Subject: medicine robot for our school's care project

Hello,

Our robotics class needs one service robot, to show at a contest and then use in a care home: a cylindrical body with a tablet for its face. It follows a black line to a bed, stops at a cross mark and hands over one box of medicine. The person confirms on the tablet or with a push button on top. It must stop for anyone in its way, and we want to steer it by remote when it is off the line.

The boxes are round, 40 mm across and 16 mm high, and weigh up to 0.1 kg. It carries four, one for each round of the day. The box should arrive 250 to 350 mm above the floor, outside the body. If it is not taken, no second box may follow. A carer refills it without tools.

It also needs two arms at its sides. Each carries 0.1 kg of small things and tips forward until level to offer them. A loaded arm must not drop when the power goes off. People will bump into the arms, so allow for 30 N on their lower ends.

The tablet is 263 x 171 x 10.5 mm, 0.55 kg, with its own battery and a USB micro-B socket on the left edge. Motors, sensors and controllers must come from our EV3 construction kit, because the pupils program it. The controllers' keys must be reachable with the robot closed, and the controllers must come out easily for other lessons.

Limits: 700 mm wide, 500 mm deep with everything extended, 800 mm high, 6 kg. It runs indoors on smooth, dry floors at 0.1 m/s or more, for 1.5 hours on a charge. It charges from our 15 V adaptor (5.5 x 2.5 mm plug). One switch must cut every motor.

This is a school project, so keep the cost low to middling. How and where it is made is up to you.

Kind regards

---

**What the brief comes down to**

- Six motions: two wheels, two arms, a store that steps, and a hatch.
- Eight sensors: two for the line, one for obstacles, one for the remote, the button, one for the store's position, one for a box left behind, and a colour sensor under the tablet.
- Drive: at 6 kg and 5% rolling drag, 6 x 9.81 x 0.05 = 2.9 N.
- Bump: 30 N on an arm's lower end, 154 mm below its pivot, is 4.6 N m.

**Body and base**

1. **A frame carries the load, not the shell.** A rolled shell could carry itself, but the front door takes 86 degrees of the lower wall and the rear service panel 80, almost half the ring. So a 6 mm plywood deck, eight posts of 184 mm, a 4 mm shoulder deck and a top ring form a tower. The walls are 1 mm ABS sheet. A 2 mm gap at the wall's seam takes up the scatter of the plywood and the sawn posts.

2. **The drum is 400 mm across.** The outer wheel rails have corners 168 mm from the centre, so a 320 mm drum would cut them. With the arms outside, the width is 620 mm.

3. **Wheels ahead of the centre, castors behind.** Castors in front and behind a central axle could lift the driven wheels off an uneven floor. Here the axle is 55 mm ahead of the centre and two ball castors are 200 mm behind it. The centre of mass is estimated at 52 mm behind the axle, so the wheels carry 148/200 = 74% of the weight and a castor lifts first. Two skids, 3 mm above the floor and 96 mm ahead of the axle, catch a forward tip.

4. **Each wheel runs between two rails.** The axle passes through both, so the motor's hub carries little bending. One large kit motor per wheel gives 0.20 N m. On a 28 mm radius that is 7.1 N each, 14.3 N together, against 2.9 N needed. At 50 rpm a 56 mm wheel makes 147 mm/s.

**One box at a time**

5. **A turntable, not a stack.** A stack of four is only 64 mm high, but needs a 40 mm pusher stroke from a rotary motor. A rotor with four pockets needs one turning motor and keeps the doses in order. The pockets are 46 mm across and 22 mm high, for a 40 x 16 mm box. A colour sensor reads four flags on the rim to park it. Were they alike, the tablet would have to count the doses, and a lost count would give a wrong one, so each flag has a film of its own colour.

6. **The box slides to the hatch.** The rotor pushes it over a slanted edge onto a 53 degree ramp, which lays it on a chute. The chute falls at 37 degrees and runs out at 20 onto the tray, which is level when open. The tray is 310 mm above the floor and its lip stands 47 mm out of the wall; at 42 mm, 4 mm of the box would stay inside.

7. **An untaken box goes back in.** The hatch swings 70 degrees shut and tips the box inside, under another colour sensor. While that sensor sees a box, the feeder does not step. Its lip then reaches √(57² + 19²) + 4.5 = 64.6 mm above the hinge, under a lintel at 66. At the lip, 0.1 kg needs 0.1 x 9.81 x 0.057 = 0.06 N m; the drive gives 0.20.

**Arms that stay up**

8. **Weight in the foot instead of a brake.** A 0.1 kg load in the middle of its 70 mm cup sits 108 mm above the pivot: 10.8 kg mm. At the cup's mouth it is 14.3. Two steel washers in the foot would bring the empty arm's righting moment to an estimated 11.5 kg mm, and a load centred more than 42 mm above the cup's floor would tip it. So each foot has three (95 g): 11.5 + 0.032 x 145 = 16.1 kg mm. A load off to the front would tip the arm too, so a block of light foam fills the cup's front up to 10 mm before the axis. Anything 20 mm wide or more then stands over the pivot or behind it, where the home stop holds the arm. The block's 3 g take 0.003 x 106 = 0.3, which leaves 15.8 kg mm.

9. **A 3:1 gear.** The empty arm at 90 degrees asks most, 15.8 kg mm or 0.16 N m. A medium kit motor alone gives 0.08. A 12-tooth pinion on a 36-tooth wheel gives 0.20 after losses. The feeder uses the same unit.

10. **An aluminium spindle for the bump.** 4.6 N m on its 9.9 mm shank is 48 MPa. The bearings' centres are 27.6 mm apart, so each takes about 167 N, or 2 MPa on the shorter nylon bore. A forward bump goes into an aluminium outrigger, which is also the arm's home stop.

**Tablet, controllers and power**

11. **The tablet is the refill door.** Two pairs of magnets hold it. Behind it a 176 x 124 mm window lets a hand reach the rotor.

12. **Two controllers at the rear.** Each has four motor outputs and four sensor inputs, so eight sensors need both. They stand upright with their keys behind windows. Four screws free the service panel, and each controller pulls off its pins.

13. **One pack, not twelve AA cells.** Cells in each controller would need two switches and would come out to charge. One 7.4 V, 2.2 Ah lithium-ion pack feeds both through adapters in their bays. With every motor stalled the draw is 3.6 + 3.1 = 6.7 A, under the planned 8 A main fuse and the 10 A rocker switch. A charger on the power board is to take the 15 V adaptor.

14. **No lead crosses a moving joint.** All motors stand on the frame. The head's leads have loops, so it can be lifted before they are unplugged.

**Making one robot**

- Walls, door, chute: ABS sheet, laser-cut flat, then formed hot. Ear brackets and feeder floor are cut the same way and stay flat.
- Decks: plywood, routed or laser-cut.
- Tower and feeder posts, outrigger stands, arm tubes: sawn ABS stock, drilled.
- Rails: milled ABS. Skids: milled acetal. Beams and outriggers: milled 6061-T6, anodised against wear.
- Dome, cradles, other brackets and stands, bands, hatch: PA12 printed in powder, which needs no tooling. Pin holes and bearings are reamed.
- Rotor: printed PETG, flat side down.
- Spindles: turned aluminium. Gear wheels and castor legs: turned acetal; the wheels are hobbed.
- Collar, ear discs, tablet pads and cup blocks: foam; the blocks are polyethylene foam of 30 kg/m³. Power board: FR4.
- Bought: kit parts, castors, pack, switch, socket, magnets, screws, washers, coloured film, PTFE tape.

**Assembly**

1. Screw brackets, drive motors on their rails, and castor legs under the deck; fit the wheels.
2. Fit sensor post, controller stands, lower posts, outrigger stands and battery holder, then the cross beams, board and pack.
3. Lower on the skirt; fit socket, switch, outriggers and lower wall.
4. Line chute and tray with PTFE tape. Build the shoulder deck aside with its drives, hatch and feeder, and screw it on.
5. Push in the arms' spindles and tighten their set screws.
6. Lower on the upper cover, tie the leads, then fit controllers and service panel.
7. Fit the head with eight screws, then the tablet and front door.

**Check against the brief**

The store's lid, asked for below, isn't in the model yet; it holds up the release.

- Width 620, depth 452 with the tray out, height 701 mm: met, against 700, 500 and 800.
- Mass under 6 kg: estimated at 4.8 kg; to be weighed.
- Tray height: met, 310 mm in a range of 250 to 350.
- Box outside the body: met only if the box runs right up to the lip. The lip's inner face is 186 + 57 - 2.4 - 200 = 40.6 mm out of the wall, so a 40 mm box against it stands wholly outside, by 0.6 mm. The run-out is to be tested; if boxes stop short, the open tray must slope outward.
- Four boxes, refill without tools: met, with four 46 mm pockets behind a tablet that only magnets hold.
- No second box: met only while the program obeys the chute's sensor. Two boxes would stall the hatch half shut. So the program allows the feeder one step each time that sensor reports an empty chute with the hatch shut, and none without a report; to be tested, with the plug out too.
- Speed: met, 147 mm/s against 100.
- Line, people in the way, remote, tablet and button: each has its sensor or lead; to be tested with the pupils' program.
- Arms tip level with 0.1 kg: to be tested on a nearly empty pack. The empty arm asks 0.16 N m; the drive's 0.20 is at 9 V, and at 7.4 V it is about 0.20 x 7.4/9 = 0.16. Near 6 V, the controllers' lower limit, it is 0.13, and only the drive's stall torque, about 0.30 x 6/9 = 0.20, would hold an arm whose load has been taken. If the arm sinks back in the test, the gear needs more than 3:1.
- 1.5 hours: 16.3 Wh at an estimated 10 W is 1.6 hours; to be tested. A shortfall calls for a larger pack and holder.
- Keys reachable, controllers removable: met, through windows of 60 x 84 mm, and by four screws and the plugs.
- One switch, 15 V charging: to be tested. The power board is drawn with its connectors only; its fuses and charger are named in the wiring notes, but are not in the parts list or laid out. Both must be done before release.
- Arm stays up without power: to be tested, with the load at the cup's mouth. The estimated margin there is only 15.8 - 14.3 = 1.5 kg mm. A full 0.1 kg whose centre lies more than about 85 mm above the cup's floor can still tip the arm. One less than 20 mm wide can still stand up to 10 mm to the front and make it lean. Such loads miss the target until a shorter tube lowers the cup and the foam block reaches back to the axis; the arm's balance must then be worked out again.
- 30 N bump: to be tested. The outrigger stands' screws are the weak spot, at about 180 N each; their hold in the 8 mm ABS has to be worked out first.
- Cost: not costed, so not shown to be low to middling. The parts list must be priced before anything is ordered, the printed dome first.

Other trade-offs: the store has no lock. Anyone can lift off the tablet and take medicine, so safe keeping is missed, and its window must get a lid with a key lock. The tablet leaves only 4 mm in front of the window, so how the lock sinks into it and catches behind its rim, clear of the leads, has to be worked out. A box with friction above tan 20 = 0.36 would slow on the run-out and might stop short of the lip, so PTFE tape lines chute and tray. Floor edges over 3 mm catch the skids. No sensor input is spare. The lower shell comes off only after the shoulder deck and outriggers.

design.py (build123d, millimetres) builds the pieces and their assembly, and ends with product, the parts list, where each made piece names the folder of its shop programs. Its other words: bodies: what moves as one, the first standing still; joins: how the copies of a body hold; joints: a tree, each at 0 in the pose drawn; stops: copies that meet at the end of a range; couples: gears, screws, belts and cables; rolls: how it runs on the floor; cables: drawn only; order: each copy with the way it comes from, and how far; show: about six seconds of the product at work; along: threaded on before the wire is fixed; in_place: wound, tied or threaded where it sits; yearly: how many are made in a year; spec: the ratings, loads, sizes and flows of such a product; drives: what moves each axis; tools: tool points with their payload. Part 1 of 4:

FILE: design.py
"""Tablet-faced care robot: a line-following drum with a pill feeder, a hatch and two tube arms."""
import math
from functools import cache

from build123d import *


# ---- Construction kit (LEGO Technic faces)
PITCH = 8
KIT_HOLE, KIT_BORE, KIT_BORE_DEPTH = 4.8, 6.4, 0.9
KIT_THICK, KIT_WIDE = 7.8, 7.4
PIN_D, PIN_COLLAR = 4.9, 1.6
AXLE_D, AXLE_ARM, AXLE_GRIP, AXLE_BEARING = 4.8, 1.8, 0.04, 5.1
PLUG_W, PLUG_H, PLUG_L, SOCKET_DEPTH, CONTACT_GRIP = 10, 8, 12, 9, 0.04
MODULE, PRESSURE_ANGLE, SHIFT, BACKLASH = 1, 20, 0.3, 0.12
PINION_TEETH, WHEEL_TEETH, HUB_TEETH = 12, 36, 16
GEAR_CENTRES = MODULE * (PINION_TEETH + WHEEL_TEETH) / 2

# ---- Screws: 3.5 thread-forming, 16 long (19 through beams), in pairs one pitch apart at the posts
SCREW_D, SCREW_L, BEAM_SCREW_L, PILOT, CLEAR, SINK = 3.5, 16, 19, 2.8, 4, 7.2
PILOT_DEPTH = 14
PAIR = (-PITCH / 2, PITCH / 2)

# ---- Drum; angles run from the front toward +x
DRUM_R, SHEET, GLUE, REAR_GAP = 200, 1, 0.1, 0.5
WALL_IN = DRUM_R - SHEET
SKIRT_R = WALL_IN - GLUE
SKIRT_IN = SKIRT_R - SHEET
SKIRT_Z, WALL_Z, SILL_Z, SEAM_Z, HOOP_Z, RIM_Z = 55, 161, 178, 291, 422, 457
SEAM_GAP = 2  # takes up the scatter of the plywood decks and the sawn posts
LOWER_TOP, UPPER_Z, HOOP_T = SEAM_Z - SEAM_GAP / 2, SEAM_Z + SEAM_GAP / 2, 1
DOOR_ANGLE, DOOR_GAP = 43, 0.2
HATCH_W, HATCH_TOP = 102, 369
SONAR_Z, SONAR_EYES, SONAR_WINDOW_R, WINDOW_WAIST = 104, 32, 11.5, 18
RECEIVER_Z, RECEIVER_SPAN, RECEIVER_WINDOW_R = 152, 34, 12
STRIP_H, STRIP_ANGLE, SIDE_STRIP_AT, SIDE_STRIP_ANGLE = 20, 86, 68, 18  # strips back the seam's gap
STRAP_ANGLE, STRAP_ROOM = 3.5, 0.1  # a strap closes the cover's rear seam, and clocks it in a notch
PANEL_ANGLE, PANEL_LAP, PANEL_SCREW_Z = 40, 2, 250  # the rear service panel, to either side of the middle
PANEL_JAMB_Z, PANEL_JAMB_H, PANEL_JAMB_T = 84, 178, 1.6
SHELL_ANGLE, PANEL_SCREW_ANGLE = 180 - PANEL_ANGLE, PANEL_ANGLE - PANEL_LAP
JAMB_H, JAMB_MAGNET_ANGLE, JAMB_MAGNET_RISE = 127, 40, 37
JAMB_Z = SILL_Z + JAMB_H / 2
MAGNET_D, MAGNET_H = 4, 2
SWITCH_ANGLE, SWITCH_Z, SWITCH_HOLE = 120, 136, 20
JACK_Z, JACK_D, JACK_FLATS, JACK_L, JACK_TAG_L, JACK_TAGS = 104, 12, 11, 14, 4.5, (0, -4, 4)
KEYPAD_SPREAD, KEYPAD_Z, KEYPAD_TOP = 8.7, 132, 216  # rear windows over the controllers' keys and screens
PEG_Z, PEG_D, PEG_GAP = 362, 7.4, 1.5
COLLAR_R, COLLAR_H, COLLAR_EDGE = 204, 23, 3
NOTCHES, NOTCH_W, NOTCH_DEPTH = 6, 15, 12

# ---- Head; u runs across the tablet, v up it, n out of it
DOME_R, DOME_WALL, DOME_CENTRE, LEDGE_Z, LEDGE_Y = 169, 1.6, 492, 521, -116
DOME_RIB, GROOVE_BAR = 2.4, 12
DOME_FLANGE_IN, DRIVER_SLOT = 159, 9
FILL_WINDOW, FILL_RIM = [(88, 14, 12), (88, 76, 20), (30, 138, 20)], 7  # behind the tablet; a hand fills the feeder through it
TABLET_MAGNETS = [(40, 145), (-40, 145)]
COLLAR_IN = DOME_R + 1
DOME_PEG_R, DOME_PEG_ANGLES, DOME_PEG_D = 162, (70, 180, 290), 5
TABLET_W, TABLET_H, TABLET_T, TABLET_CORNER = 263, 171, 10.5, 9
TABLET_Y, TABLET_Z, LEAN = -106, 505, 33
DISPLAY_W, DISPLAY_H, USB_V = 167, 125, 25  # the lit part of a wider screen
CARD_SLOT_V, SIDE_KEY_V = (100, 114), (138, 158)
DISPLAY_LAP, DISPLAY_ROOM, DISPLAY_DEPTH, DISPLAY_T = 5, 1.5, 0.6, 1.2
EAR_U, EAR_V, EAR_R, EAR_T, BRACKET_T = 150, 190, 47.5, 5, 4
EAR_ARM_ANGLE, EAR_ARM_W, EAR_PEGS, EAR_PEG_D = 42, 36, (75, 105), 5
FACE_N = -TABLET_T - BRACKET_T
CUSHION_U, CUSHION_V, CUSHION_W, CUSHION_H = 110, 55, 25, 60
LEAD_HOLE_U, LEAD_HOLE_V, LEAD_HOLE_D = -134, 72, 13  # passes the USB plug
EYE_R, EYE_D, EYE_BORE, EYE_T = 157, 23, 15, 3
EYE_ANGLE, SIDE_EYE_ANGLE, SIDE_EYE_RISE = 45, -80, 5
PAD_W, PAD_FRONT, PAD_BACK, PAD_TOP = 70, 8, 56, 668
BUTTON_Y, BEZEL_W, BEZEL_H, BUTTON_TRAVEL = 32, 32, 12, 3
FORK_W, FORK_WALL, LUG_ROOM = 16, 3, 0.25  # the fork that takes the push on the button
LEDGE_SENSOR_Y, LEDGE_SENSOR_Z = -172, 511

# ---- Sensors
SENSOR_W, SENSOR_L, HEAD_SENSOR_L, HEAD_DEPTH = 22, 38, 46, 14
SENSOR_SEAM, SENSOR_BEVEL = 14, 3
LUG_DROP, LUG_PINS = 15, (4, 20)  # below the axis; from the rear face
LINE_X, LINE_Y, LINE_Z = 14, -195, 8
FRONT_SENSOR_Y = -194.5

# ---- Decks and tower
DECK_Z, DECK_T, FORMER_T = 75, 6, 4
DECK_TOP = DECK_Z + DECK_T
POST_W, POST_T, POST_L, FEEDER_POST_L, POST_MARGIN = 16, 8, 184, 124, 20
SHOULDER_DECK_Z = DECK_TOP + POST_L
SHOULDER_DECK_TOP = SHOULDER_DECK_Z + FORMER_T
FORMER_Z, FORMER_IN, FORMER_EAR = SHOULDER_DECK_TOP + POST_L, 152, 24
FORMER_SLOTS, FORMER_SLOT_R, FORMER_SPOKE = 8, (174, 190), 10
LOWER_POSTS = [(150, -98), (-150, -98), (132, 104), (-132, 104)]
UPPER_POSTS = [(x, y) for y in (-96, 106) for x in (112, -112)]
FEEDER_POSTS = [(76, -120), (-76, -120), (0, 38)]
RELIEF_R, RELIEF_ANGLE = 186, 51
SHOULDER_WINDOWS = [(0, -24, 148, 100), (0, 120, 170, 90), (135, 70, 70, 36), (-135, 70, 70, 36), (130, -56, 84, 52), (-130, -70, 84, 30)]  # x, y, width, length
DECK_WINDOWS = [(0, 163, 110, 30), (0, 54, 164, 92), (0, -66, 160, 116), (46, -165, 28, 24), (-30, -165, 36, 24), (142, 36, 28, 64), (-142, 30, 28, 54)]
SHELL_BRACKET_ANGLES, SHELL_BRACKET_R, SHELL_LIP, SHELL_ROOM = (40, SHELL_ANGLE, -SHELL_ANGLE, -40), 184, 8, 0.3
SHELL_BOSS_ANGLE, SHELL_SCREW_Z = 5, 68
SHELL_SCREW_ANGLE, PANEL_FOOT_ANGLE = SHELL_ANGLE - SHELL_BOSS_ANGLE, PANEL_ANGLE - SHELL_BOSS_ANGLE

# ---- Base
WHEEL_D, TYRE_W, RIM_D, TRACK, AXLE_Y = 56, 28, 43.2, 240, -55
AXLE_Z = WHEEL_D / 2
RAIL_T, INNER_RAIL_X, OUTER_RAIL_X = 8, 100, 140
RAIL_FRONT, RAIL_REAR = -96, 115  # from the axle
INNER_RAIL_SCREWS, OUTER_RAIL_SCREWS = (-24, 40, 104), (-24, 24)
DRIVE_X, DRIVE_HUB_W, DRIVE_LUGS = 76, 24, [(32, 0), (96, 8)]
DRIVE_PINS = [(y, z + k * PITCH) for y, z in DRIVE_LUGS for k in (-1, 1)]
BEAM_HOLES = 28
BEAM_L, BEAM_Y = BEAM_HOLES * PITCH, AXLE_Y + RAIL_FRONT - PITCH / 2
SKID_X, SKID_LIFT, SKID_TOP, SKID_HOLES = 127, 3, 36, 4
CASTOR_X, CASTOR_Y = 90, AXLE_Y + 200
CASTOR_BALL, CASTOR_CUP, CASTOR_H, CASTOR_LIP, CASTOR_STEM, CASTOR_STEM_L = 15, 24, 21.5, 16.4, 6, 15
LEG_D, LEG_WAIST, LEG_L, LEG_SCREWS, LEG_BORE = 26, 18, DECK_Z - CASTOR_H, (-8, 8), 22
LINE_BRACKET_PINS = [LINE_Z + SENSOR_L - k for k in LUG_PINS]
SENSOR_POST_SCREWS = [(22, -172), (22, -150)]

# ---- Electrics
BRICK_W, BRICK_L, BRICK_H = 72, 110, 44
BRICK_ANGLES, BRICK_R, BRICK_Z = (163, 197), 145, 166  # upright at the rear, keys outward; radius of the underside, height of the middle
BRICK_PIN_X, BRICK_PIN_Y = 24, 48
BRICK_PINS = [(i * BRICK_PIN_X, j * BRICK_PIN_Y) for i in (-1, 1) for j in (-1, 1)]
BAY_W, BAY_L, BAY_DEPTH, BAY_LEAD_Y = 54, 87, 16, -30
BRICK_STAND_W, BRICK_STAND_FOOT, BRICK_STAND_SCREW = 9, 22, 14
BRICK_PORTS, BRICK_PORT_Z = (-24, -8, 8, 24), 30
PACK_W, PACK_L, PACK_H, PACK_R, PACK_AT = 37, 70, 19, 9.4, (-142, 30)  # two sleeved 18650 cells side by side
HOLDER_H, HOLDER_WALL, HOLDER_FLOOR, HOLDER_SCREWS, PACK_ROOM = 15, 1.6, 4, (-42, 42), 0.5
BELT_W, BELT_T, BELT_WAY = 20, 1.5, 2  # the pack's strap, and its way under the holder's floor
BOARD_W, BOARD_L, BOARD_T, BOARD_AT, STANDOFF_L = 50, 96, 1.6, (142, 36), 10
BOARD_HOLES = [(x, y) for x in (-20, 20) for y in (-43, 43)]
# Keyed headers, JST VH and (for charging) JST XH: x, y and poles, which stand in a row along y
VH_PITCH, XH_PITCH, VH_BASE, VH_TOP, XH_FLOOR, XH_TOP = 3.96, 2.5, 3.2, 16.5, 2, 9.8
HEADERS = {"battery": (-18, -26, 3), "switch": (-18, 2.5, 2), "first": (18, -22, 2), "second": (18, 2, 2), "charge": (20, 20, 2)}
TIE_Z, TIE_W, TIE_T, TIE_HEAD = 420, 3.6, 1.2, (6.4, 6.2, 4.6)

# ---- Geared drive of the arms and the feeder; x runs outward along the spindle
MOTOR_L, MOTOR_W, MOTOR_PINS, MOTOR_LUG = 64, 24, (-12, -20, -44, -52), 16
CRADLE_H, OUTER_WALL, GEAR_ROOM, INNER_WALL = 26, 14, 16.6, 8
CRADLE_L = OUTER_WALL + GEAR_ROOM + INNER_WALL
MOTOR_FACE = -39
CRADLE_SCREWS = [(-7, -6), (-7, 24), (-71, 24)]
CRADLE_FACE_SCREWS = [(10, -17), (14, 6)]
CRADLE_WINDOWS, CRADLE_WINDOW_Y = [(-65, -44), (-94, -77)], (19, 34)
SPINDLE_BORE, SPINDLE_D, SPINDLE_L, SPINDLE_OUT = 10, 9.9, 54, 15
SHOULDER_D, END_PLAY = 13, 0.1
FLANGE_D, FLANGE_T, FLANGE_PCD, FLANGE_HOLES, FLANGE_CLEAR, FLANGE_PILOT = 28, 3, 20, 4, 3.2, 2.3
FLAT_DEPTH, FLAT_FROM, FLAT_TO = 1, 36, 46
WHEEL_FACE, WHEEL_L, WHEEL_HUB_D, SET_SCREW_AT, SET_SCREW_L = 8, 16, 24, 12, 8
WHEEL_X = -OUTER_WALL - (GEAR_ROOM - WHEEL_L) / 2

# ---- Arms
ARM_X, ARM_Z, TUBE_D, TUBE_WALL, TUBE_L, TUBE_Z = 254, 295, 76, 1, 292, 146
BAND_BAR, BAND_FLAT, BAND_BLOCK_H, BAND_SLIT, BAND_SEAM = 8, 44, 18, 2, 0.6
HOOK_HOLES = [(11, 1), (11, -11)]
BAND_OUT = TUBE_D / 2 + BAND_BAR
BAND_LUG, CLAMP_Y = 6, BAND_OUT + 5
BAND_BOSS_D, BAND_SPIGOT = 33, 1.5  # the boss that the spindle's flange is let into
CROSS_SCREW_ANGLE, CROSS_HOLE = 135, 3.6  # a screw through band and tube sets the tube's height and turn
CRADLE_X = ARM_X - BAND_OUT - FLANGE_T - SPINDLE_OUT
FOOT_D, FOOT_T = 78, 5
FOOT_FLAT_R, FOOT_BEVEL = 29, 2.5  # the underside is bevelled to swing clear of the outrigger
FOOT_FLOOR, WEIGHTS, WEIGHT_D, WEIGHT_BORE, WEIGHT_T = -3, 3, 44, 15, 3  # ISO 7093 M14 washers in the foot outweigh the tube's load
TUBE_FLOOR_Z, TUBE_FLOOR_H, TUBE_FLOOR_T = TUBE_Z + TUBE_L - 70, 10, 1.4
CUP_BLOCK_H, CUP_BLOCK_Y = 66, -10
OUTRIGGER_Y, OUTRIGGER_Z, OUTRIGGER_X, OUTRIGGER_HOLES = -24, 132, 156, 15
STAND_W, STAND_SPAN, STAND_H = 40, 3 * PITCH, OUTRIGGER_Z - PITCH / 2 - DECK_TOP
STANDS = [(s * (OUTRIGGER_X + STAND_SPAN / 2), OUTRIGGER_Y) for s in (1, -1)]
STAND_PAIR = (-STAND_SPAN / 2, STAND_SPAN / 2)
STAND_SCREWS = [(x + dx, y) for x, y in STANDS for dx in STAND_PAIR]

# ---- Hatch and feeder; y and z are taken from the hinge
HINGE_Y, HINGE_Z, HATCH_SWING = -186, 303, 70  # the hinge lies low, so that the tray swings in under the lintel
FLAP_W, FLAP_RAIL, FLAP_RAIL_H, RAIL_ROOT_Z, KNUCKLE_D, FLAP_ROOM = 100, 6, 8, 27, 11, 0.5
TRAY_Z, TRAY_T, TRAY_HEEL, KERB_Z = 7, 2, 6, 13  # the tray's heel runs back under the chute's nose
LIP_Y, LIP_Z, LIP_AXLE, LIP_D, LIP_L, LIP_REACH = -57, 19, 12, 9, 11, 5
CHEEK_IN, CHEEK_OUT, CHEEK_WEB, CHEEK_WEB_FROM, CHUTE_RAIL = 37, 43.5, 3, 34, 12
CHUTE_NOSE, CHUTE_KNEE, CHUTE_RUN, CHUTE_T = (5, 9), 20, 104, 1.5
RUN_OUT, CHUTE_SLOPE, KNEE_R = 20, 37, 60
PINION_ANGLE, HATCH_MOTOR_X = -20, 33
PINION_Y, PINION_Z = (GEAR_CENTRES * f(math.radians(PINION_ANGLE)) for f in (math.cos, math.sin))
HATCH_SCREWS, HATCH_BOSS_H = [(s * x, y) for x, y in ((48, 20), (44, 96)) for s in (-1, 1)], 13
STOP_R, STOP_D, PRINTED_BACKLASH = 15, 6, 0.3
APRON_TOP, APRON_T, SILL_T, BRIDGE_Y, BRIDGE_Z = 4.2, 2, 1.5, (1.5, 5.5), (63, 72)
OUTER_ARM_T, WING_ANGLES, WING_H = 4, (15.3, 18.5), 7
GRIP_W = 30
CHUTE_EYE, CHUTE_EYE_TILT = (17, 56), 15  # a sensor that sees a box left in the shut hatch
MOTOR_WAY = (0, HINGE_Y + 71, 70, 42)  # the hatch's motor comes out through this window in the shoulder deck
FEEDER_Y, FEEDER_Z, FEEDER_T = -55, SHOULDER_DECK_TOP + FEEDER_POST_L, 3
ROTOR_R, ROTOR_H, POCKETS, POCKET_R, POCKET_D, PARK_ANGLE, ROTOR_GAP = 80, 22, 4, 55, 46, 50, 1
DROP_X, DROP_BACK, DROP_ANGLE = (3, 26), -29, 45  # the floor's slot, from the rotor's axis: its rear edge, and the slant of the edge that a box tips over
RAMP_SLOPE, RAMP_T, RAMP_FRONT = 53, 2, 46
FLAG_R, INDEX_GAP, FILM_T = 93, 10, 0.1

UP, DOWN = (Align.CENTER, Align.CENTER, Align.MIN), (Align.CENTER, Align.CENTER, Align.MAX)
X, Y, Z = Vector(1, 0, 0), Vector(0, 1, 0), Vector(0, 0, 1)
CUT = Mode.SUBTRACT


# ======== Helpers
def sin(a):
    return math.sin(math.radians(a))


def cos(a):
    return math.cos(math.radians(a))


def tan(a):
    return math.tan(math.radians(a))


def around(r, angle, z=0):
    """A point on the drum, by its angle from the front."""
    return Vector(r * sin(angle), -r * cos(angle), z)


def angle_of(x, r):
    return math.degrees(math.asin(x / r))


def at(origin, z=Z, x=None):
    """A place whose own z (and x) point the given ways."""
    z = Vector(z)
    return Plane(origin, x_dir=x or (X if abs(z.X) < 1e-6 else Z.cross(z)), z_dir=z).location


def block(x, y, z, mode=Mode.ADD):
    """A box between the given pairs of coordinates."""
    with Locations((sum(x) / 2, sum(y) / 2, sum(z) / 2)):
        Box(abs(x[1] - x[0]), abs(y[1] - y[0]), abs(z[1] - z[0]), mode=mode)


def holes(points, way, d, depth, mode=CUT):
    """Blind holes (or pegs) that start at the points and run the given way."""
    with Locations(*[at(p, way) for p in points]):
        Cylinder(d / 2, depth, align=UP, mode=mode)


def kit_holes(points, way, depth):
    """Pin holes with the kit's counterbore at both ends."""
    holes(points, way, KIT_HOLE, depth)
    holes([*points, *(Vector(p) + way * (depth - KIT_BORE_DEPTH) for p in points)], way, KIT_BORE, KIT_BORE_DEPTH)


def sector(r0, r1, a0, a1, z=0):
    """Part of a ring about the drum's axis."""
    with BuildSketch(Plane.XY.offset(z)) as ring:
        with BuildLine():
            for r in (r0, r1):
                ThreePointArc(around(r, a0), around(r, (a0 + a1) / 2), around(r, a1))
            for a in (a0, a1):
                Line(around(r0, a), around(r1, a))
        make_face()
    return ring.sketch


def outline(plane, points):
    """A polygon; a third number rounds that corner."""
    with BuildSketch(plane) as shape:
        with BuildLine():
            Polyline(*[p[:2] for p in points], close=True)
        make_face()
        for x, y, r in (p for p in points if len(p) == 3):
            fillet(shape.vertices().sort_by_distance((x, y, 0))[0], r)
    return shape.sketch


def cross(plane, grip=0.0):
    """The section of a kit axle's hole; the axle is larger by its grip."""
    with BuildSketch(plane) as section:
        Rectangle(AXLE_D + 1, AXLE_ARM + grip)
        Rectangle(AXLE_ARM + grip, AXLE_D + 1)
        Circle((AXLE_D + grip) / 2, mode=Mode.INTERSECT)
    return section.sketch


def teeth(plane, count, shift=0.0, phase=0.0, backlash=BACKLASH):
    """An involute spur gear's outline, with a tooth at the phase angle."""
    pitch_r = MODULE * count / 2
    base, root, tip = pitch_r * cos(PRESSURE_ANGLE), pitch_r + MODULE * (shift - 1.25), pitch_r + MODULE * (shift + 1)
    involute = lambda r: math.tan(a := math.acos(min(base / r, 1))) - a
    thick = MODULE * (math.pi / 2 + 2 * shift * math.tan(math.radians(PRESSURE_ANGLE))) - backlash
    half = lambda r: math.degrees(thick / (2 * pitch_r) + involute(pitch_r) - involute(r))
    point = lambda r, a: (r * cos(a), r * sin(a))
    foot, edges = max(base, root), []
    for k in range(count):
        mid = phase + 360 * k / count
        for side in (-1, 1):
            edges.append(Edge.make_three_point_arc(*[point(r, mid + side * half(r)) for r in (foot, (foot + tip) / 2, tip)]))
            if root < foot:
                edges.append(Edge.make_line(point(root, mid + side * half(foot)), point(foot, mid + side * half(foot))))
        edges.append(Edge.make_line(point(tip, mid - half(tip)), point(tip, mid + half(tip))))
        edges.append(Edge.make_line(point(root, mid + half(foot)), point(root, mid + 360 / count - half(foot))))
    with BuildSketch(plane) as gear:
        add(Face(Wire(edges)))
    return gear.sketch


def spectacles(plane, span, r, waist=WINDOW_WAIST):
    """Two rounds joined by a waist: the front of a distance sensor."""
    with BuildSketch(plane) as shape:
        with Locations((-span / 2, 0), (span / 2, 0)):
            Circle(r)
        Rectangle(span, waist)
    return shape.sketch


def jack_section(plane, room=0.0):
    """The neck of the charging socket: M12 with two flats."""
    with BuildSketch(plane) as section:
        Circle((JACK_D + room) / 2)
        Rectangle(2 * JACK_D, JACK_FLATS + room, mode=Mode.INTERSECT)
    return section.sketch


def socket(place):
    """A keyed six-pole kit socket; the place's z points out of it."""
    with Locations(place):
        Box(PLUG_W, PLUG_H, SOCKET_DEPTH, align=DOWN, mode=CUT)
        with Locations((2, PLUG_H / 2, 0)):
            Box(4, 3, SOCKET_DEPTH, align=DOWN, mode=CUT)


def post_screws(posts):
    return [(x + dx, y) for x, y in posts for dx in PAIR]


def rolled(r_in, thickness, height, half=None):
    """A sheet rolled into an arc that spans this angle to either side, or into a ring with its seam at the rear."""
    half = half or 180 - angle_of(REAR_GAP / 2, r_in)
    extrude(sector(r_in, r_in + thickness, -half, half), amount=height, dir=Z)


def window(a0, a1, z0, z1):
    extrude(sector(DRUM_R - 10, DRUM_R + 10, a0, a1, z0), amount=z1 - z0, dir=Z, mode=CUT)


# ======== Drum
HATCH_ANGLE = angle_of(HATCH_W / 2, WALL_IN)
SPINDLE_GAP = SHOULDER_D + 4
SPINDLE_ANGLE = angle_of(SPINDLE_GAP / 2, WALL_IN)
STRAP_NOTCH = (180 - STRAP_ANGLE - STRAP_ROOM, 180 + STRAP_ANGLE + STRAP_ROOM)
OUTRIGGER_ANGLE, OUTRIGGER_SPREAD, OUTRIGGER_GAP = 90 + angle_of(OUTRIGGER_Y, SKIRT_R), 1.5, 10


def sheet_screws(angle, z):
    for a in (angle, -angle):
        holes([around(DRUM_R + 1, a, z)], -around(1, a), CLEAR, 10)


def make_skirt():
    with BuildPart() as skirt:
        rolled(SKIRT_IN, SHEET, SILL_Z - SKIRT_Z, SHELL_ANGLE)
        for z, span, r in ((SONAR_Z, SONAR_EYES, SONAR_WINDOW_R), (RECEIVER_Z, RECEIVER_SPAN, RECEIVER_WINDOW_R)):
            extrude(spectacles(Plane.XZ.shift_origin((0, 0, z - SKIRT_Z)), span, r), amount=DRUM_R, mode=CUT)
        for a in (OUTRIGGER_ANGLE, -OUTRIGGER_ANGLE):
            window(a - OUTRIGGER_SPREAD, a + OUTRIGGER_SPREAD, OUTRIGGER_Z - SKIRT_Z - OUTRIGGER_GAP / 2, OUTRIGGER_Z - SKIRT_Z + OUTRIGGER_GAP / 2)
        holes([around(DRUM_R, SWITCH_ANGLE, SWITCH_Z - SKIRT_Z)], -around(1, SWITCH_ANGLE), SWITCH_HOLE, 10)
        extrude(jack_section(Plane(at(around(DRUM_R, SWITCH_ANGLE, JACK_Z - SKIRT_Z), around(1, SWITCH_ANGLE))), 0.2), amount=-10, mode=CUT)
        sheet_screws(SHELL_SCREW_ANGLE, SHELL_SCREW_Z - SKIRT_Z)
    return skirt.part


def make_lower_wall():
    with BuildPart() as wall:
        rolled(WALL_IN, SHEET, LOWER_TOP - WALL_Z, SHELL_ANGLE)
        window(-DOOR_ANGLE, DOOR_ANGLE, SILL_Z - WALL_Z, SEAM_Z - WALL_Z)
        for a in (90, -90):
            window(a - SPINDLE_ANGLE, a + SPINDLE_ANGLE, ARM_Z - SPINDLE_GAP / 2 - WALL_Z, SEAM_Z - WALL_Z)
    return wall.part


KEYPAD_ANGLES = [a - 180 for a in BRICK_ANGLES]


def make_panel_skirt():
    """With the panel wall cemented over it, it is the service panel: four screws free it, and the controllers pull straight out."""
    with BuildPart() as skirt:
        rolled(SKIRT_IN, SHEET, SILL_Z - SKIRT_Z, PANEL_ANGLE - DOOR_GAP)
        for a in KEYPAD_ANGLES:
            window(a - KEYPAD_SPREAD, a + KEYPAD_SPREAD, KEYPAD_Z - SKIRT_Z, SILL_Z - SKIRT_Z)
        sheet_screws(PANEL_FOOT_ANGLE, SHELL_SCREW_Z - SKIRT_Z)
    return skirt.part


def make_panel_wall():
    with BuildPart() as wall:
        rolled(WALL_IN, SHEET, LOWER_TOP - WALL_Z, PANEL_ANGLE - DOOR_GAP)
        for a in KEYPAD_ANGLES:
            window(a - KEYPAD_SPREAD, a + KEYPAD_SPREAD, 0, KEYPAD_TOP - WALL_Z)
        sheet_screws(PANEL_SCREW_ANGLE, PANEL_SCREW_Z - WALL_Z)
    return wall.part


def make_panel_jamb():
    """Glued behind a rear edge of the shell; it backs the panel's edge and takes its upper screw."""
    low, high, step, start = SKIRT_IN - GLUE, WALL_IN - GLUE, SILL_Z + 1 - PANEL_JAMB_Z, around(1, -2 * PANEL_LAP)
    section = [(low, 0), (low, step), (high, step), (high, PANEL_JAMB_H), (high - PANEL_JAMB_T, PANEL_JAMB_H), (high - PANEL_JAMB_T, step + 3), (low - PANEL_JAMB_T, step + 2), (low - PANEL_JAMB_T, 0)]
    with BuildPart() as jamb:
        revolve(outline(Plane((0, 0, 0), x_dir=start, z_dir=start.cross(Z)), section), Axis.Z, 4 * PANEL_LAP)
        holes([around(high - 1, 0, PANEL_SCREW_Z - PANEL_JAMB_Z)], Y, 8, PILOT_DEPTH, Mode.ADD)
        holes([around(DRUM_R, 0, PANEL_SCREW_Z - PANEL_JAMB_Z)], Y, PILOT, SCREW_L + 2)
    return jamb.part


def make_upper_wall():
    with BuildPart() as wall:
        rolled(WALL_IN, SHEET, RIM_Z - UPPER_Z)
        window(-HATCH_ANGLE, HATCH_ANGLE, 0, HATCH_TOP - UPPER_Z)
        for a in (90, -90):
            window(a - SPINDLE_ANGLE, a + SPINDLE_ANGLE, 0, ARM_Z + SPINDLE_GAP / 2 - UPPER_Z)
            holes([around(DRUM_R + 1, a, PEG_Z - UPPER_Z)], -around(1, a), AXLE_BEARING, 10)
    return wall.part


def make_hoop():
    with BuildPart() as hoop:
        rolled(DRUM_R + GLUE, HOOP_T, RIM_Z - HOOP_Z)
    return hoop.part


def backing(height, half):
    """A strip that is cemented inside the upper wall."""
    with BuildPart() as strip:
        rolled(SKIRT_IN, SHEET, height, half)
    return strip.part


def make_seam_strip():
    return backing(STRIP_H, STRIP_ANGLE)


def make_side_strip():
    return backing(STRIP_H, SIDE_STRIP_ANGLE)


STRIP_Z, STRAP_Z = SEAM_Z - STRIP_H / 2, SEAM_Z + STRIP_H / 2 + REAR_GAP


def make_upper_strap():
    return backing(RIM_Z - STRAP_Z, STRAP_ANGLE)


DOOR_H = LOWER_TOP - SILL_Z


def make_belly_door():
    with BuildPart() as door:
        extrude(sector(SKIRT_IN, SKIRT_R, DOOR_GAP - DOOR_ANGLE, DOOR_ANGLE - DOOR_GAP), amount=DOOR_H, dir=Z)
    return door.part


MAGNET_FACE = SKIRT_IN - 0.05 - MAGNET_H


def make_door_jamb():
    """Stands on the skirt's rim and leads the upper wall in; its rib backs the door's edge."""
    half, bar, start = JAMB_H / 2, JAMB_MAGNET_RISE + 8, around(1, DOOR_ANGLE + 0.5)
    section = [(SKIRT_R - 3, half), (SKIRT_R - 0.5, half), (SKIRT_R, half - 4)]
    with BuildPart() as jamb:
        revolve(outline(Plane((0, 0, 0), x_dir=start, z_dir=start.cross(Z)), section + [(r, -z) for r, z in section[::-1]]), Axis.Z, 5)
        extrude(sector(MAGNET_FACE - 3.5, SKIRT_IN - 0.3, DOOR_ANGLE - 0.9, DOOR_ANGLE - 0.3), amount=bar, both=True)
        extrude(sector(MAGNET_FACE - 3.5, SKIRT_R - 2, DOOR_ANGLE - 0.5, DOOR_ANGLE + 1), amount=bar, both=True)
        for s in (-1, 1):
            extrude(sector(MAGNET_FACE - 3.5, MAGNET_FACE - 0.2, JAMB_MAGNET_ANGLE - 2, DOOR_ANGLE, s * JAMB_MAGNET_RISE), amount=8, both=True)
        holes([around(MAGNET_FACE, JAMB_MAGNET_ANGLE, s * JAMB_MAGNET_RISE) for s in (-1, 1)], -around(1, JAMB_MAGNET_ANGLE), MAGNET_D + 0.2, MAGNET_H)
    return jamb.part


def make_rub_peg():
    """Steadies the upright tube against the wall."""
    length = ARM_X - TUBE_D / 2 - DRUM_R - PEG_GAP
    with BuildPart() as peg:
        Cylinder(PEG_D / 2, length, align=UP)
        chamfer(peg.edges().group_by(Axis.Z)[-1], 1)
        Cylinder(AXLE_BEARING / 2 - 0.05, 4, align=DOWN)
    return peg.part


def make_collar():
    with BuildPart() as collar:
        Cylinder(COLLAR_R, COLLAR_H, align=UP)
        fillet(collar.edges().group_by(Axis.Z)[-1], COLLAR_EDGE)
        Cylinder(COLLAR_IN, COLLAR_H, align=UP, mode=CUT)
        for k in range(NOTCHES):
            way = around(1, 360 * k / NOTCHES)
            ramp = [(COLLAR_R - NOTCH_DEPTH, COLLAR_H), (COLLAR_R + 1, COLLAR_H), (COLLAR_R + 1, COLLAR_H - NOTCH_DEPTH - 1)]
            extrude(outline(Plane((0, 0, 0), x_dir=way, z_dir=way.cross(Z)), ramp), amount=NOTCH_W / 2, both=True, mode=CUT)
    return collar.part


def make_shell_bracket():
    """Hangs under the chassis deck; the skirt stands on its lip. Each rear one takes a screw of the skirt and one of the service panel."""
    boss = SHELL_SCREW_Z - DECK_Z
    with BuildPart() as bracket:
        extrude(sector(SKIRT_IN - 2.5, SKIRT_IN - SHELL_ROOM, -7, 7), amount=DECK_Z - SKIRT_Z + SHELL_LIP, dir=-Z)
        extrude(sector(SKIRT_IN - 2.5, SKIRT_R, -7, 7, SKIRT_Z - DECK_Z), amount=SHELL_LIP, dir=-Z)
        block((-9, 9), (2 - SKIRT_IN, 5 - SHELL_BRACKET_R), (-PILOT_DEPTH, 0))
        for a in (SHELL_BOSS_ANGLE, -SHELL_BOSS_ANGLE):
            holes([around(SKIRT_IN - 1, a, boss)], -around(1, a), 8, PILOT_DEPTH, Mode.ADD)
            holes([around(SKIRT_IN, a, boss)], -around(1, a), PILOT, SCREW_L)
        holes([(x, -SHELL_BRACKET_R, 0) for x in PAIR], -Z, PILOT, PILOT_DEPTH)
    return bracket.part


# ======== Head
TABLET = Plane((0, TABLET_Y, TABLET_Z), x_dir=X, z_dir=(0, -cos(LEAN), sin(LEAN)))
EAR_WAY = Vector(-cos(EAR_ARM_ANGLE), -sin(EAR_ARM_ANGLE), 0)
BUTTON_Z = PAD_TOP + BEZEL_H - 2


def on_tablet(u, v, n=0):
    return TABLET.from_local_coords((u, v, n))


EYE, EYE_WAY = Vector(0, EYE_R * cos(EYE_ANGLE), DOME_CENTRE + EYE_R * sin(EYE_ANGLE)), Vector(0, sin(EYE_ANGLE), -cos(EYE_ANGLE))
SIDE_EYE, SIDE_EYE_WAY = around(EYE_R * cos(SIDE_EYE_RISE), SIDE_EYE_ANGLE, DOME_CENTRE + EYE_R * sin(SIDE_EYE_RISE)), around(1, SIDE_EYE_ANGLE - 90)
FORK_PIN = Vector(FORK_W / 2, BUTTON_Y + LUG_DROP, BUTTON_Z - SENSOR_L + LUG_PINS[0])


def dome_body(inset):
    """A hemisphere on a short skirt, less the tablet's face, its groove and the ledge."""
    r, centre = DOME_R - inset, DOME_CENTRE - RIM_Z
    corners = [(-200, LEDGE_Z), (LEDGE_Y, LEDGE_Z), *[(p.Y, p.Z) for p in (on_tablet(0, 0, 0.5), on_tablet(0, 0, FACE_N), on_tablet(0, 260, FACE_N))], (-200, 730)]
    with BuildPart() as body:
        with BuildSketch(Plane.XZ):
            with BuildLine():
                Polyline((0, centre + r), (0, 0), (r, 0), (r, centre))
                CenterArc((0, centre), r, 0, 90)
            make_face()
        revolve(axis=Axis.Z)
        with BuildSketch(Plane.YZ):
            add(outline(Plane.XY, [(y, z - RIM_Z) for y, z in corners]))
            if inset:
                offset(amount=inset, kind=Kind.INTERSECTION)
        extrude(amount=DRUM_R, both=True, mode=CUT)
    return body.part


def fill_window(plane, margin=0.0):
    with BuildSketch(plane) as shape:
        add(outline(Plane.XY, FILL_WINDOW + [(-u, v, r) for u, v, r in FILL_WINDOW[::-1]]))
        if margin:
            offset(amount=margin)
    return shape.sketch


def post_ears(width, length=56):
    """Tongues that reach in from the rim over the upper posts."""
    with BuildSketch() as ears:
        for x, y in UPPER_POSTS:
            with Locations((x + math.copysign((length - width - PITCH) / 2, x), y)):
                SlotOverall(length, width)
    return ears.sketch


def make_dome():
    down, half = Z * RIM_Z, SENSOR_W / 2 + GLUE
    face = Plane(on_tablet(0, 0, FACE_N) - down, x_dir=X, z_dir=TABLET.z_dir)
    nook = [(-21, TABLET_H - 12), (21, TABLET_H - 12), (11, TABLET_H + 15), (-11, TABLET_H + 15)]
    sensor_z, magnets = LEDGE_SENSOR_Z - RIM_Z, [on_tablet(u, v, FACE_N) - down for u, v in TABLET_MAGNETS]
    fork, lug = FORK_PIN - down, KIT_THICK / 2 + LUG_ROOM
    with BuildPart() as dome:
        add(dome_body(DOME_WALL))
        # what stays solid inside: the sensor's trough, the nook's backing, ribs behind the groove and round the window, the button's fork, bosses, and the flange
        block((-fork.X, fork.X), (BUTTON_Y + half + 0.2, fork.Y + lug + FORK_WALL), (fork.Z - AXLE_BEARING / 2 - FORK_WALL, PAD_TOP - RIM_Z), CUT)
        block((-half - 2, half + 2), (-DOME_R, LEDGE_SENSOR_Y + SENSOR_L - 2), (sensor_z - half - 2, LEDGE_Z - RIM_Z), CUT)
        extrude(outline(face, [(-24, TABLET_H - 15), (24, TABLET_H - 15), (14, TABLET_H + 18), (-14, TABLET_H + 18)]), amount=4.5, dir=-face.z_dir, mode=CUT)
        with Locations(face.location):
            Box(2 * DOME_R, GROOVE_BAR, GROOVE_BAR, mode=CUT)
        extrude(fill_window(face, DOME_RIB), amount=FILL_RIM, dir=-face.z_dir, mode=CUT)
        with BuildSketch():
            Circle(DOME_R)
            Circle(DOME_FLANGE_IN, mode=CUT)
            add(post_ears(POST_W))
        extrude(amount=DOME_RIB, mode=CUT)
        holes([around(DOME_PEG_R + 1, a) for a in DOME_PEG_ANGLES], Z, 12, 10)
    room = dome.part
    with BuildPart() as dome:
        add(dome_body(0))
        add(room, mode=CUT)
        for eye, way in ((EYE, EYE_WAY), (SIDE_EYE, SIDE_EYE_WAY)):  # eyes hold the head's leads off the feeder
            holes([eye - down], way, EYE_D, EYE_T, Mode.ADD)
            holes([eye - down], way, EYE_BORE, EYE_T)
        holes([around(DOME_PEG_R, a) for a in DOME_PEG_ANGLES], -Z, DOME_PEG_D, FORMER_T, Mode.ADD)
        chamfer(dome.edges().group_by(Axis.Z)[0], 0.8)
        block((-half, half), (-DRUM_R, LEDGE_SENSOR_Y + SENSOR_L + GLUE), (sensor_z - half, LEDGE_Z - RIM_Z + 1), CUT)
        extrude(outline(face, nook), amount=3, dir=-face.z_dir, mode=CUT)
        pegs = [Vector(EAR_U, EAR_V) + EAR_WAY * d for d in EAR_PEGS]
        holes([on_tablet(s * p.X, p.Y, FACE_N) - down for p in pegs for s in (-1, 1)], face.z_dir, EAR_PEG_D, BRACKET_T - 0.5, Mode.ADD)
        holes([on_tablet(LEAD_HOLE_U, LEAD_HOLE_V, FACE_N) - down], -face.z_dir, LEAD_HOLE_D, 5)
        block((-half - 1, half + 1), (BUTTON_Y - half - 1, BUTTON_Y + half + 0.2), (DOME_R, PAD_TOP - RIM_Z), CUT)
        block((-lug, lug), (BUTTON_Y, fork.Y + lug), (DOME_R, PAD_TOP - RIM_Z), CUT)
        holes([fork], -X, AXLE_BEARING, FORK_W)  # a long kit pin passes through the fork and the touch sensor's lug
        extrude(fill_window(face), amount=FILL_RIM, dir=-face.z_dir, mode=CUT)
        holes(magnets, face.z_dir, MAGNET_D + 4, MAGNET_H - 0.5, Mode.ADD)
        holes(magnets, face.z_dir, MAGNET_D + 0.2, MAGNET_H)
        holes(post_screws(UPPER_POSTS), Z, CLEAR, DOME_RIB)
        with BuildSketch(Plane.XY.offset(DOME_RIB)):  # ways for the screwdriver
            with Locations(*UPPER_POSTS):
                SlotCenterToCenter(PITCH, DRIVER_SLOT)
        extrude(amount=DOME_R, mode=CUT)
    return dome.part


def make_top_pad():
    half = SENSOR_W / 2 + GLUE
    with BuildPart() as pad:
        block((-PAD_W / 2, PAD_W / 2), (PAD_FRONT, PAD_BACK), (-30, 0))
        fillet(pad.edges().filter_by(Axis.X).group_by(Axis.Z)[-1], 6)
        with Locations((0, 0, DOME_CENTRE - PAD_TOP)):
            Sphere(DOME_R + GLUE, mode=CUT)
        block((-half, half), (BUTTON_Y - half, BUTTON_Y + half), (-30, 0), CUT)
        block((-4.5, 4.5), (BUTTON_Y, BUTTON_Y + half + 8.5), (-30, -3), CUT)  # room for the sensor's lug
    return pad.part


def make_button_bezel():
    with BuildPart() as bezel:
        Box(BEZEL_W, SENSOR_W + 6, BEZEL_H, align=UP)
        chamfer(bezel.edges().filter_by(Axis.Z), 4)
        chamfer(bezel.edges().group_by(Axis.Z)[-1], 1.5)
        Box(SENSOR_W + 2 * GLUE, SENSOR_W + 2 * GLUE, BUTTON_Z - PAD_TOP, align=UP, mode=CUT)
        Cylinder(4.5, BEZEL_H, align=UP, mode=CUT)
    return bezel.part


def make_ear_bracket():
    with BuildPart() as bracket:
        with BuildSketch():
            Circle(EAR_R - 1)
            SlotCenterPoint((EAR_PEGS[1] / 2 + 10, 0), (EAR_PEGS[1], 0), EAR_ARM_W)
            Circle(AXLE_BEARING / 2, mode=CUT)
            with Locations(*[(d, 0) for d in EAR_PEGS]):
                Circle(EAR_PEG_D / 2 + 0.25, mode=CUT)
        extrude(amount=BRACKET_T)
    return bracket.part


def make_ear_disc():
    """A quarter is cut away for the tablet's corner."""
    with BuildPart() as disc:
        with BuildSketch():
            Circle(EAR_R)
            Rectangle(EAR_R, EAR_R, align=(Align.MAX, Align.MAX), mode=CUT)
            Circle(12)
            Circle(AXLE_BEARING / 2, mode=CUT)
        extrude(amount=EAR_T)
    return disc.part


def make_tablet_pad():
    with BuildPart() as pad:
        with BuildSketch():
            RectangleRounded(CUSHION_W, CUSHION_H, 3)
        extrude(amount=BRACKET_T)
    return pad.part


def make_tablet():
    with BuildPart() as tablet:
        with BuildSketch():
            RectangleRounded(TABLET_W, TABLET_H, TABLET_CORNER)
        extrude(amount=-TABLET_T)
        fillet(tablet.edges().group_by(Axis.Z)[0], 3)
        chamfer(tablet.edges().group_by(Axis.Z)[-1], 0.6)
        Box(DISPLAY_W, DISPLAY_H, DISPLAY_DEPTH, align=DOWN, mode=CUT)
        with Locations((0, 0, -DISPLAY_DEPTH)):
            Box(DISPLAY_W + 2 * (DISPLAY_LAP + DISPLAY_ROOM), DISPLAY_H + 2 * (DISPLAY_LAP + DISPLAY_ROOM), DISPLAY_T + 0.3, align=DOWN, mode=CUT)
        holes([(0, TABLET_H / 2 - 11, 0)], -Z, 3.5, 0.5)  # camera
        block((-TABLET_W / 2, 6 - TABLET_W / 2), (USB_V - TABLET_H / 2 - 3.4, USB_V - TABLET_H / 2 + 3.4), (-5.4, -3.6), CUT)  # USB micro-B socket
        block((TABLET_W / 2 - 3, TABLET_W / 2), [v - TABLET_H / 2 for v in CARD_SLOT_V], (-5.1, -3.9), CUT)  # card slot
        block((TABLET_W / 2, TABLET_W / 2 + 0.6), [v - TABLET_H / 2 for v in SIDE_KEY_V], (-5.7, -3.3))  # side key
    return tablet.part


def make_display():
    with BuildPart() as display:
        Box(DISPLAY_W + 2 * DISPLAY_LAP, DISPLAY_H + 2 * DISPLAY_LAP, DISPLAY_T, align=DOWN)
    return display.part


USB_SLEEVE = 4
MICRO_B, MINI_B, TYPE_A = ((10.6, 7, 17), (6.8, 1.8, 6)), ((11, 8, 18), (6.8, 3, 6.5)), ((16, 8, 24), (12, 4.5, 12))  # USB plugs: grip and shell


def usb_plug(grip, shell):
    """A moulded grip above z = 0 and a metal shell below it, each by width, thickness and length."""
    with BuildPart() as plug:
        Box(*grip, align=UP)
        fillet(plug.edges().filter_by(Axis.Z), 2)
        holes([(0, 0, grip[2])], Z, 5, USB_SLEEVE, Mode.ADD)
        Box(shell[0], shell[1] + CONTACT_GRIP, shell[2], align=DOWN)
    return plug.part


# ======== Decks and tower
BRICKS = [at(around(BRICK_R, a, BRICK_Z), around(1, a)) for a in BRICK_ANGLES]
BRICK_SCREWS = [tuple((b * Pos(s * BRICK_PIN_X, 0, -BRICK_STAND_SCREW)).position)[:2] for b in BRICKS for s in (-1, 1)]
DECK_SCREWS = [
    *post_screws(LOWER_POSTS), *STAND_SCREWS, *BRICK_SCREWS, *SENSOR_POST_SCREWS,
    *[(s * INNER_RAIL_X, AXLE_Y + y) for s in (-1, 1) for y in INNER_RAIL_SCREWS],
    *[(s * OUTER_RAIL_X, AXLE_Y + y) for s in (-1, 1) for y in OUTER_RAIL_SCREWS],
    *[(s * CASTOR_X + x, CASTOR_Y) for s in (-1, 1) for x in LEG_SCREWS],
    *[tuple(Vector(x, -SHELL_BRACKET_R).rotate(Axis.Z, a))[:2] for a in SHELL_BRACKET_ANGLES for x in PAIR],
    *[(PACK_AT[0], PACK_AT[1] + y) for y in HOLDER_SCREWS]]
DECK_STANDOFFS = [(BOARD_AT[0] + x, BOARD_AT[1] + y) for x, y in BOARD_HOLES]
DECK_R, DECK_CHAMFER, WINDOW_CORNER, M3_CLEAR = SKIRT_IN - SHELL_ROOM, 1, 8, 3.4


def make_chassis_deck():
    with BuildPart() as deck:
        Cylinder(DECK_R, DECK_T, align=UP)
        chamfer(deck.edges().group_by(Axis.Z)[-1], DECK_CHAMFER)  # leads the skirt on
        with BuildSketch():
            for x, y, w, l in DECK_WINDOWS:
                with Locations((x, y)):
                    RectangleRounded(w, l, WINDOW_CORNER)
        extrude(amount=DECK_T, mode=CUT)
        holes(DECK_SCREWS, Z, CLEAR, DECK_T)
        holes(DECK_STANDOFFS, Z, M3_CLEAR, DECK_T)
    return deck.part


ARM_DECK_SCREWS = [(s * (CRADLE_X + x), s * y) for s in (1, -1) for x, y in CRADLE_SCREWS]
HATCH_DECK_SCREWS = [(x, HINGE_Y + y) for x, y in HATCH_SCREWS]


def make_shoulder_deck():
    with BuildPart() as deck:
        with BuildSketch():
            Circle(WALL_IN - 0.5)
            add(sector(RELIEF_R, DRUM_R, -RELIEF_ANGLE, RELIEF_ANGLE), mode=CUT)  # clears the door and its jambs
            for x, y, w, l in (*SHOULDER_WINDOWS, MOTOR_WAY):
                with Locations((x, y)):
                    RectangleRounded(w, l, WINDOW_CORNER, mode=CUT)
            with Locations(*post_screws(LOWER_POSTS + UPPER_POSTS + FEEDER_POSTS), *ARM_DECK_SCREWS, *HATCH_DECK_SCREWS):
                Circle(CLEAR / 2, mode=CUT)
        extrude(amount=FORMER_T)
    return deck.part

def make_top_former():
    with BuildPart() as former:
        with BuildSketch():
            Circle(SKIRT_R)
            Circle(FORMER_IN, mode=CUT)
            add(post_ears(FORMER_EAR))
            add(sector(SKIRT_IN - GLUE, DRUM_R, *STRAP_NOTCH), mode=CUT)
            with PolarLocations(0, FORMER_SLOTS):
                add(sector(*FORMER_SLOT_R, FORMER_SPOKE / 2, 360 / FORMER_SLOTS - FORMER_SPOKE / 2), mode=CUT)
            with Locations(*post_screws(UPPER_POSTS)):
                Circle(CLEAR / 2, mode=CUT)
            with Locations(*[around(DOME_PEG_R, a) for a in DOME_PEG_ANGLES]):
                Circle(DOME_PEG_D / 2 + 0.8, mode=CUT)
        extrude(amount=FORMER_T)
    return former.part


def post_rows(length):
    return range(POST_MARGIN, int(length) - POST_MARGIN + 1, PITCH)


def post(length):
    """A doubled kit beam in one length, with two screws in each end."""
    with BuildPart() as bar:
        Box(POST_W, POST_T, length, align=UP)
        holes([(x, -POST_T / 2, z) for x in PAIR for z in post_rows(length)], Y, KIT_HOLE, POST_T)
        holes([(x, 0, 0) for x in PAIR], Z, PILOT, PILOT_DEPTH)
        holes([(x, 0, length) for x in PAIR], -Z, PILOT, PILOT_DEPTH)
    return bar.part


def make_tower_post():
    return post(POST_L)


def make_feeder_post():
    return post(FEEDER_POST_L)


def make_outrigger_stand():
    with BuildPart() as stand:
        Box(STAND_W, POST_T, STAND_H, align=UP)
        holes([(x, 0, 0) for x in STAND_PAIR], Z, PILOT, PILOT_DEPTH)
        holes([(x, 0, STAND_H) for x in STAND_PAIR], -Z, PILOT, PILOT_DEPTH)
    return stand.part


def make_controller_stand():
    """Holds a controller upright by the pin holes in its underside; y runs up from the controller's middle, z outward."""
    foot, pin_y, half, deep = DECK_TOP - BRICK_Z, BRICK_PIN_Y, BRICK_STAND_W / 2, -PITCH - 1
    side = [(foot, 0), (pin_y + half, 0), (pin_y + half, deep), (pin_y - half, deep), (pin_y - 9, -3.5), (9 - pin_y, -3.5), (half - pin_y, deep), (-pin_y - half, deep),
            (foot + PILOT_DEPTH + 1, -BRICK_STAND_SCREW - half), (foot, -BRICK_STAND_FOOT)]
    with BuildPart() as stand:
        for s in (-1, 1):
            extrude(outline(Plane.YZ.offset(s * BRICK_PIN_X), side), amount=half, both=True)
            block((-BRICK_PIN_X, BRICK_PIN_X), (s * pin_y - half, s * pin_y + half), (-2.5, 0))
        kit_holes([(x, y, deep) for x, y in BRICK_PINS], Z, -deep)
        holes([(s * BRICK_PIN_X, foot, -BRICK_STAND_SCREW) for s in (-1, 1)], Y, PILOT, PILOT_DEPTH - 2)
    return stand.part


# ======== Base; a rail lies flat, with x rearward from the axle and y up from it
RAIL_TOP = DECK_Z - AXLE_Z
INNER_RAIL = [(RAIL_FRONT, -6), (-40, -6, 10), (-20, -14, 10), (RAIL_REAR, -14, 3), (RAIL_REAR, RAIL_TOP), (-34, RAIL_TOP), (-66, 6, 10), (RAIL_FRONT, 6)]
INNER_RAIL_WINDOWS = [(-2, 19, 48, 20), (64, 12, 44, 34)]
INNER_RAIL_HOLES = [*[(-k * PITCH, 0) for k in range(2, 10)], *DRIVE_PINS, *DRIVE_LUGS]
OUTER_RAIL = [(-7, -8, 6), (7, -8, 6), (32, RAIL_TOP - 16, 6), (32, RAIL_TOP), (-32, RAIL_TOP), (-32, RAIL_TOP - 16, 6)]
OUTER_RAIL_WINDOWS = [(0, 28, 26, 20)]
RAIL_CORNER = 5


def rail(corners, windows, screws):
    extrude(outline(Plane.XY, corners), amount=RAIL_T, dir=Z)
    for x, y, w, h in windows:
        extrude(outline(Plane.XY, [(x + i * w / 2, y + j * h / 2, RAIL_CORNER) for i, j in ((-1, -1), (1, -1), (1, 1), (-1, 1))]), amount=RAIL_T, dir=Z, mode=CUT)
    holes([(0, 0, 0)], Z, AXLE_BEARING, RAIL_T)
    holes([(x, RAIL_TOP, RAIL_T / 2) for x in screws], -Y, PILOT, PILOT_DEPTH - 2)


def make_inner_rail():
    with BuildPart() as plate:
        rail(INNER_RAIL, INNER_RAIL_WINDOWS, INNER_RAIL_SCREWS)
        holes(INNER_RAIL_HOLES, Z, KIT_HOLE, RAIL_T)
        holes([(RAIL_FRONT, 0, RAIL_T / 2)], X, PILOT, PILOT_DEPTH - 2)
        holes([(RAIL_REAR, 0, RAIL_T / 2)], -X, PILOT, PILOT_DEPTH - 2)
    return plate.part


def make_outer_rail():
    with BuildPart() as plate:
        rail(OUTER_RAIL, OUTER_RAIL_WINDOWS, OUTER_RAIL_SCREWS)
    return plate.part


def beam(first, last, count, screwed=()):
    """A bar on the kit's grid with round ends; its holes start at x = 0."""
    extrude(outline(Plane.XY, [(first, -PITCH / 2, 3.5), (last, -PITCH / 2, 3.5), (last, PITCH / 2, 3.5), (first, PITCH / 2, 3.5)]), amount=PITCH, dir=Z)
    for k in range(count):
        holes([(k * PITCH, 0, 0)], Z, CLEAR if k in screwed else KIT_HOLE, PITCH)


BEAM_SCREWED = (0, 1, BEAM_HOLES // 2 - 1, BEAM_HOLES // 2, BEAM_HOLES - 2, BEAM_HOLES - 1)
OUTRIGGER_SCREWED = (0, STAND_SPAN // PITCH)
BEAM_ENDS = (-PITCH / 2, BEAM_L - PITCH / 2)
SKID_ENDS = (-PITCH / 2, SKID_TOP - SKID_LIFT - PITCH / 2)
OUTRIGGER_ENDS = (-PITCH / 2, (OUTRIGGER_HOLES - 0.5) * PITCH)


def make_cross_beam():
    with BuildPart() as bar:
        beam(*BEAM_ENDS, BEAM_HOLES, BEAM_SCREWED)
        holes([(k * PITCH, 0, PITCH) for k in range(BEAM_HOLES) if k not in BEAM_SCREWED], -Z, KIT_BORE, KIT_BORE_DEPTH)
    return bar.part


def make_skid():
    with BuildPart() as bar:
        beam(*SKID_ENDS, SKID_HOLES)
    return bar.part


def make_outrigger():
    """The arm's home stop."""
    with BuildPart() as bar:
        beam(*OUTRIGGER_ENDS, OUTRIGGER_HOLES, OUTRIGGER_SCREWED)
    return bar.part


def make_skid_link():
    """Wraps the cross beam's end; x starts at the beam's last hole, y at its rear face."""
    reach, lip = SKID_X - BEAM_L / 2, [(-13, -7, 2), (6, -7), (6, 1), (-3.8, 1), (-3.8, -0.3), (-13, -0.3)]
    with BuildPart() as link:
        extrude(outline(Plane.XY, [(-3.8, 0), (4.2, 0), (4.2, -7, 1), (reach, -7), (reach, 12, 2), (-3.8, 12)]), amount=PITCH, both=True)
        for s in (-1, 1):  # lips over and under the beam keep the link from turning
            extrude(outline(Plane.XY.offset(s * PITCH), lip), amount=PITCH / 2 - 0.15, dir=Z * -s)
        holes([(0, 0, 0)], Y, PILOT, 12)
        holes([(reach, 0, z) for z in PAIR], -X, KIT_HOLE, PITCH + 1.2)
        holes([(reach, 0, z) for z in PAIR], -X, KIT_BORE, 2 * KIT_BORE_DEPTH)
    return link.part


def make_line_bracket():
    half, back, lug = LINE_X - KIT_THICK / 2, BEAM_Y - PITCH / 2, LINE_Y + LUG_DROP
    with BuildPart() as bracket:
        extrude(outline(Plane.YZ, [(lug - 3.8 - back, -7, 2), (0, -7), (0, 7), (-8, 19), (lug - 3.8 - back, 19, 2)]), amount=half, both=True)
        kit_holes([(-half, lug - back, z - AXLE_Z) for z in LINE_BRACKET_PINS], X, 2 * half)
        holes([(x, 0, 0) for x in PAIR], -Y, PILOT, PILOT_DEPTH - 2)
    return bracket.part


def make_sensor_post():
    rear, side = FRONT_SENSOR_Y + HEAD_SENSOR_L, SENSOR_W / 2 + 0.5
    with BuildPart() as stand:
        block((side, side + 4), (rear - 28, rear + 2), (0, RECEIVER_Z - LUG_DROP - DECK_TOP + 3.7))
        block((side, 27), (rear - 28, rear + 4), (0, PILOT_DEPTH))
        for z in (SONAR_Z, RECEIVER_Z):
            level = z - LUG_DROP - DECK_TOP
            block((KIT_THICK / 2, side + 4), (rear - 25, rear + 2), (level - 5, level + 3.7))
            pins = [(KIT_THICK / 2, rear - k, level) for k in LUG_PINS]
            holes(pins, X, KIT_HOLE, PITCH + 0.5)
            holes(pins, X, KIT_BORE, KIT_BORE_DEPTH)
        holes(SENSOR_POST_SCREWS, Z, PILOT, PILOT_DEPTH)
    return stand.part


LEG_PROFILE = [(0, 0), (LEG_WAIST / 2 - 0.5, 0), (LEG_WAIST / 2, 0.5), (LEG_WAIST / 2, LEG_L - 22), (LEG_D / 2, LEG_L - 16), (LEG_D / 2, LEG_L - 0.5), (LEG_D / 2 - 0.5, LEG_L), (0, LEG_L)]
LEG_TAP_DRILL, LEG_THREAD = 5, CASTOR_STEM_L + 3


def make_castor_leg():
    with BuildPart() as leg:
        revolve(outline(Plane.XZ, LEG_PROFILE), Axis.Z)
        holes([(0, 0, 0)], Z, CASTOR_STEM, LEG_THREAD)  # M6 for the castor's stem
        holes([(0, 0, 0)], Z, LEG_TAP_DRILL, LEG_BORE)
        holes([(x, 0, LEG_L) for x in LEG_SCREWS], -Z, PILOT, PILOT_DEPTH - 2)
    return leg.part


def make_battery_holder():
    """Its walls reach over the cells' middle; a strap runs under its floor and round the pack."""
    w, l, way = PACK_W / 2 + PACK_ROOM, PACK_L / 2 + PACK_ROOM, BELT_W / 2 + PACK_ROOM
    with BuildPart() as holder:
        block((-w - HOLDER_WALL, w + HOLDER_WALL), (-l - HOLDER_WALL, l + HOLDER_WALL), (0, HOLDER_H))
        holes([(0, y, 0) for y in HOLDER_SCREWS], Z, 11, PILOT_DEPTH - 1, Mode.ADD)
        block((-w, w), (-l, l), (HOLDER_FLOOR, HOLDER_H), CUT)
        block((-w, w), (-l, l), (0, BELT_WAY), CUT)
        block((-PACK_W, PACK_W), (-way, way), (0, BELT_WAY), CUT)
        for s in (-1, 1):
            block((s * (PACK_W / 2 - 1), s * PACK_W), (-way, way), (0, HOLDER_H), CUT)
        holes([(0, y, 0) for y in HOLDER_SCREWS], Z, PILOT, PILOT_DEPTH)
    return holder.part


def pole_ys(poles, pitch):
    return [(k - (poles - 1) / 2) * pitch for k in range(poles)]
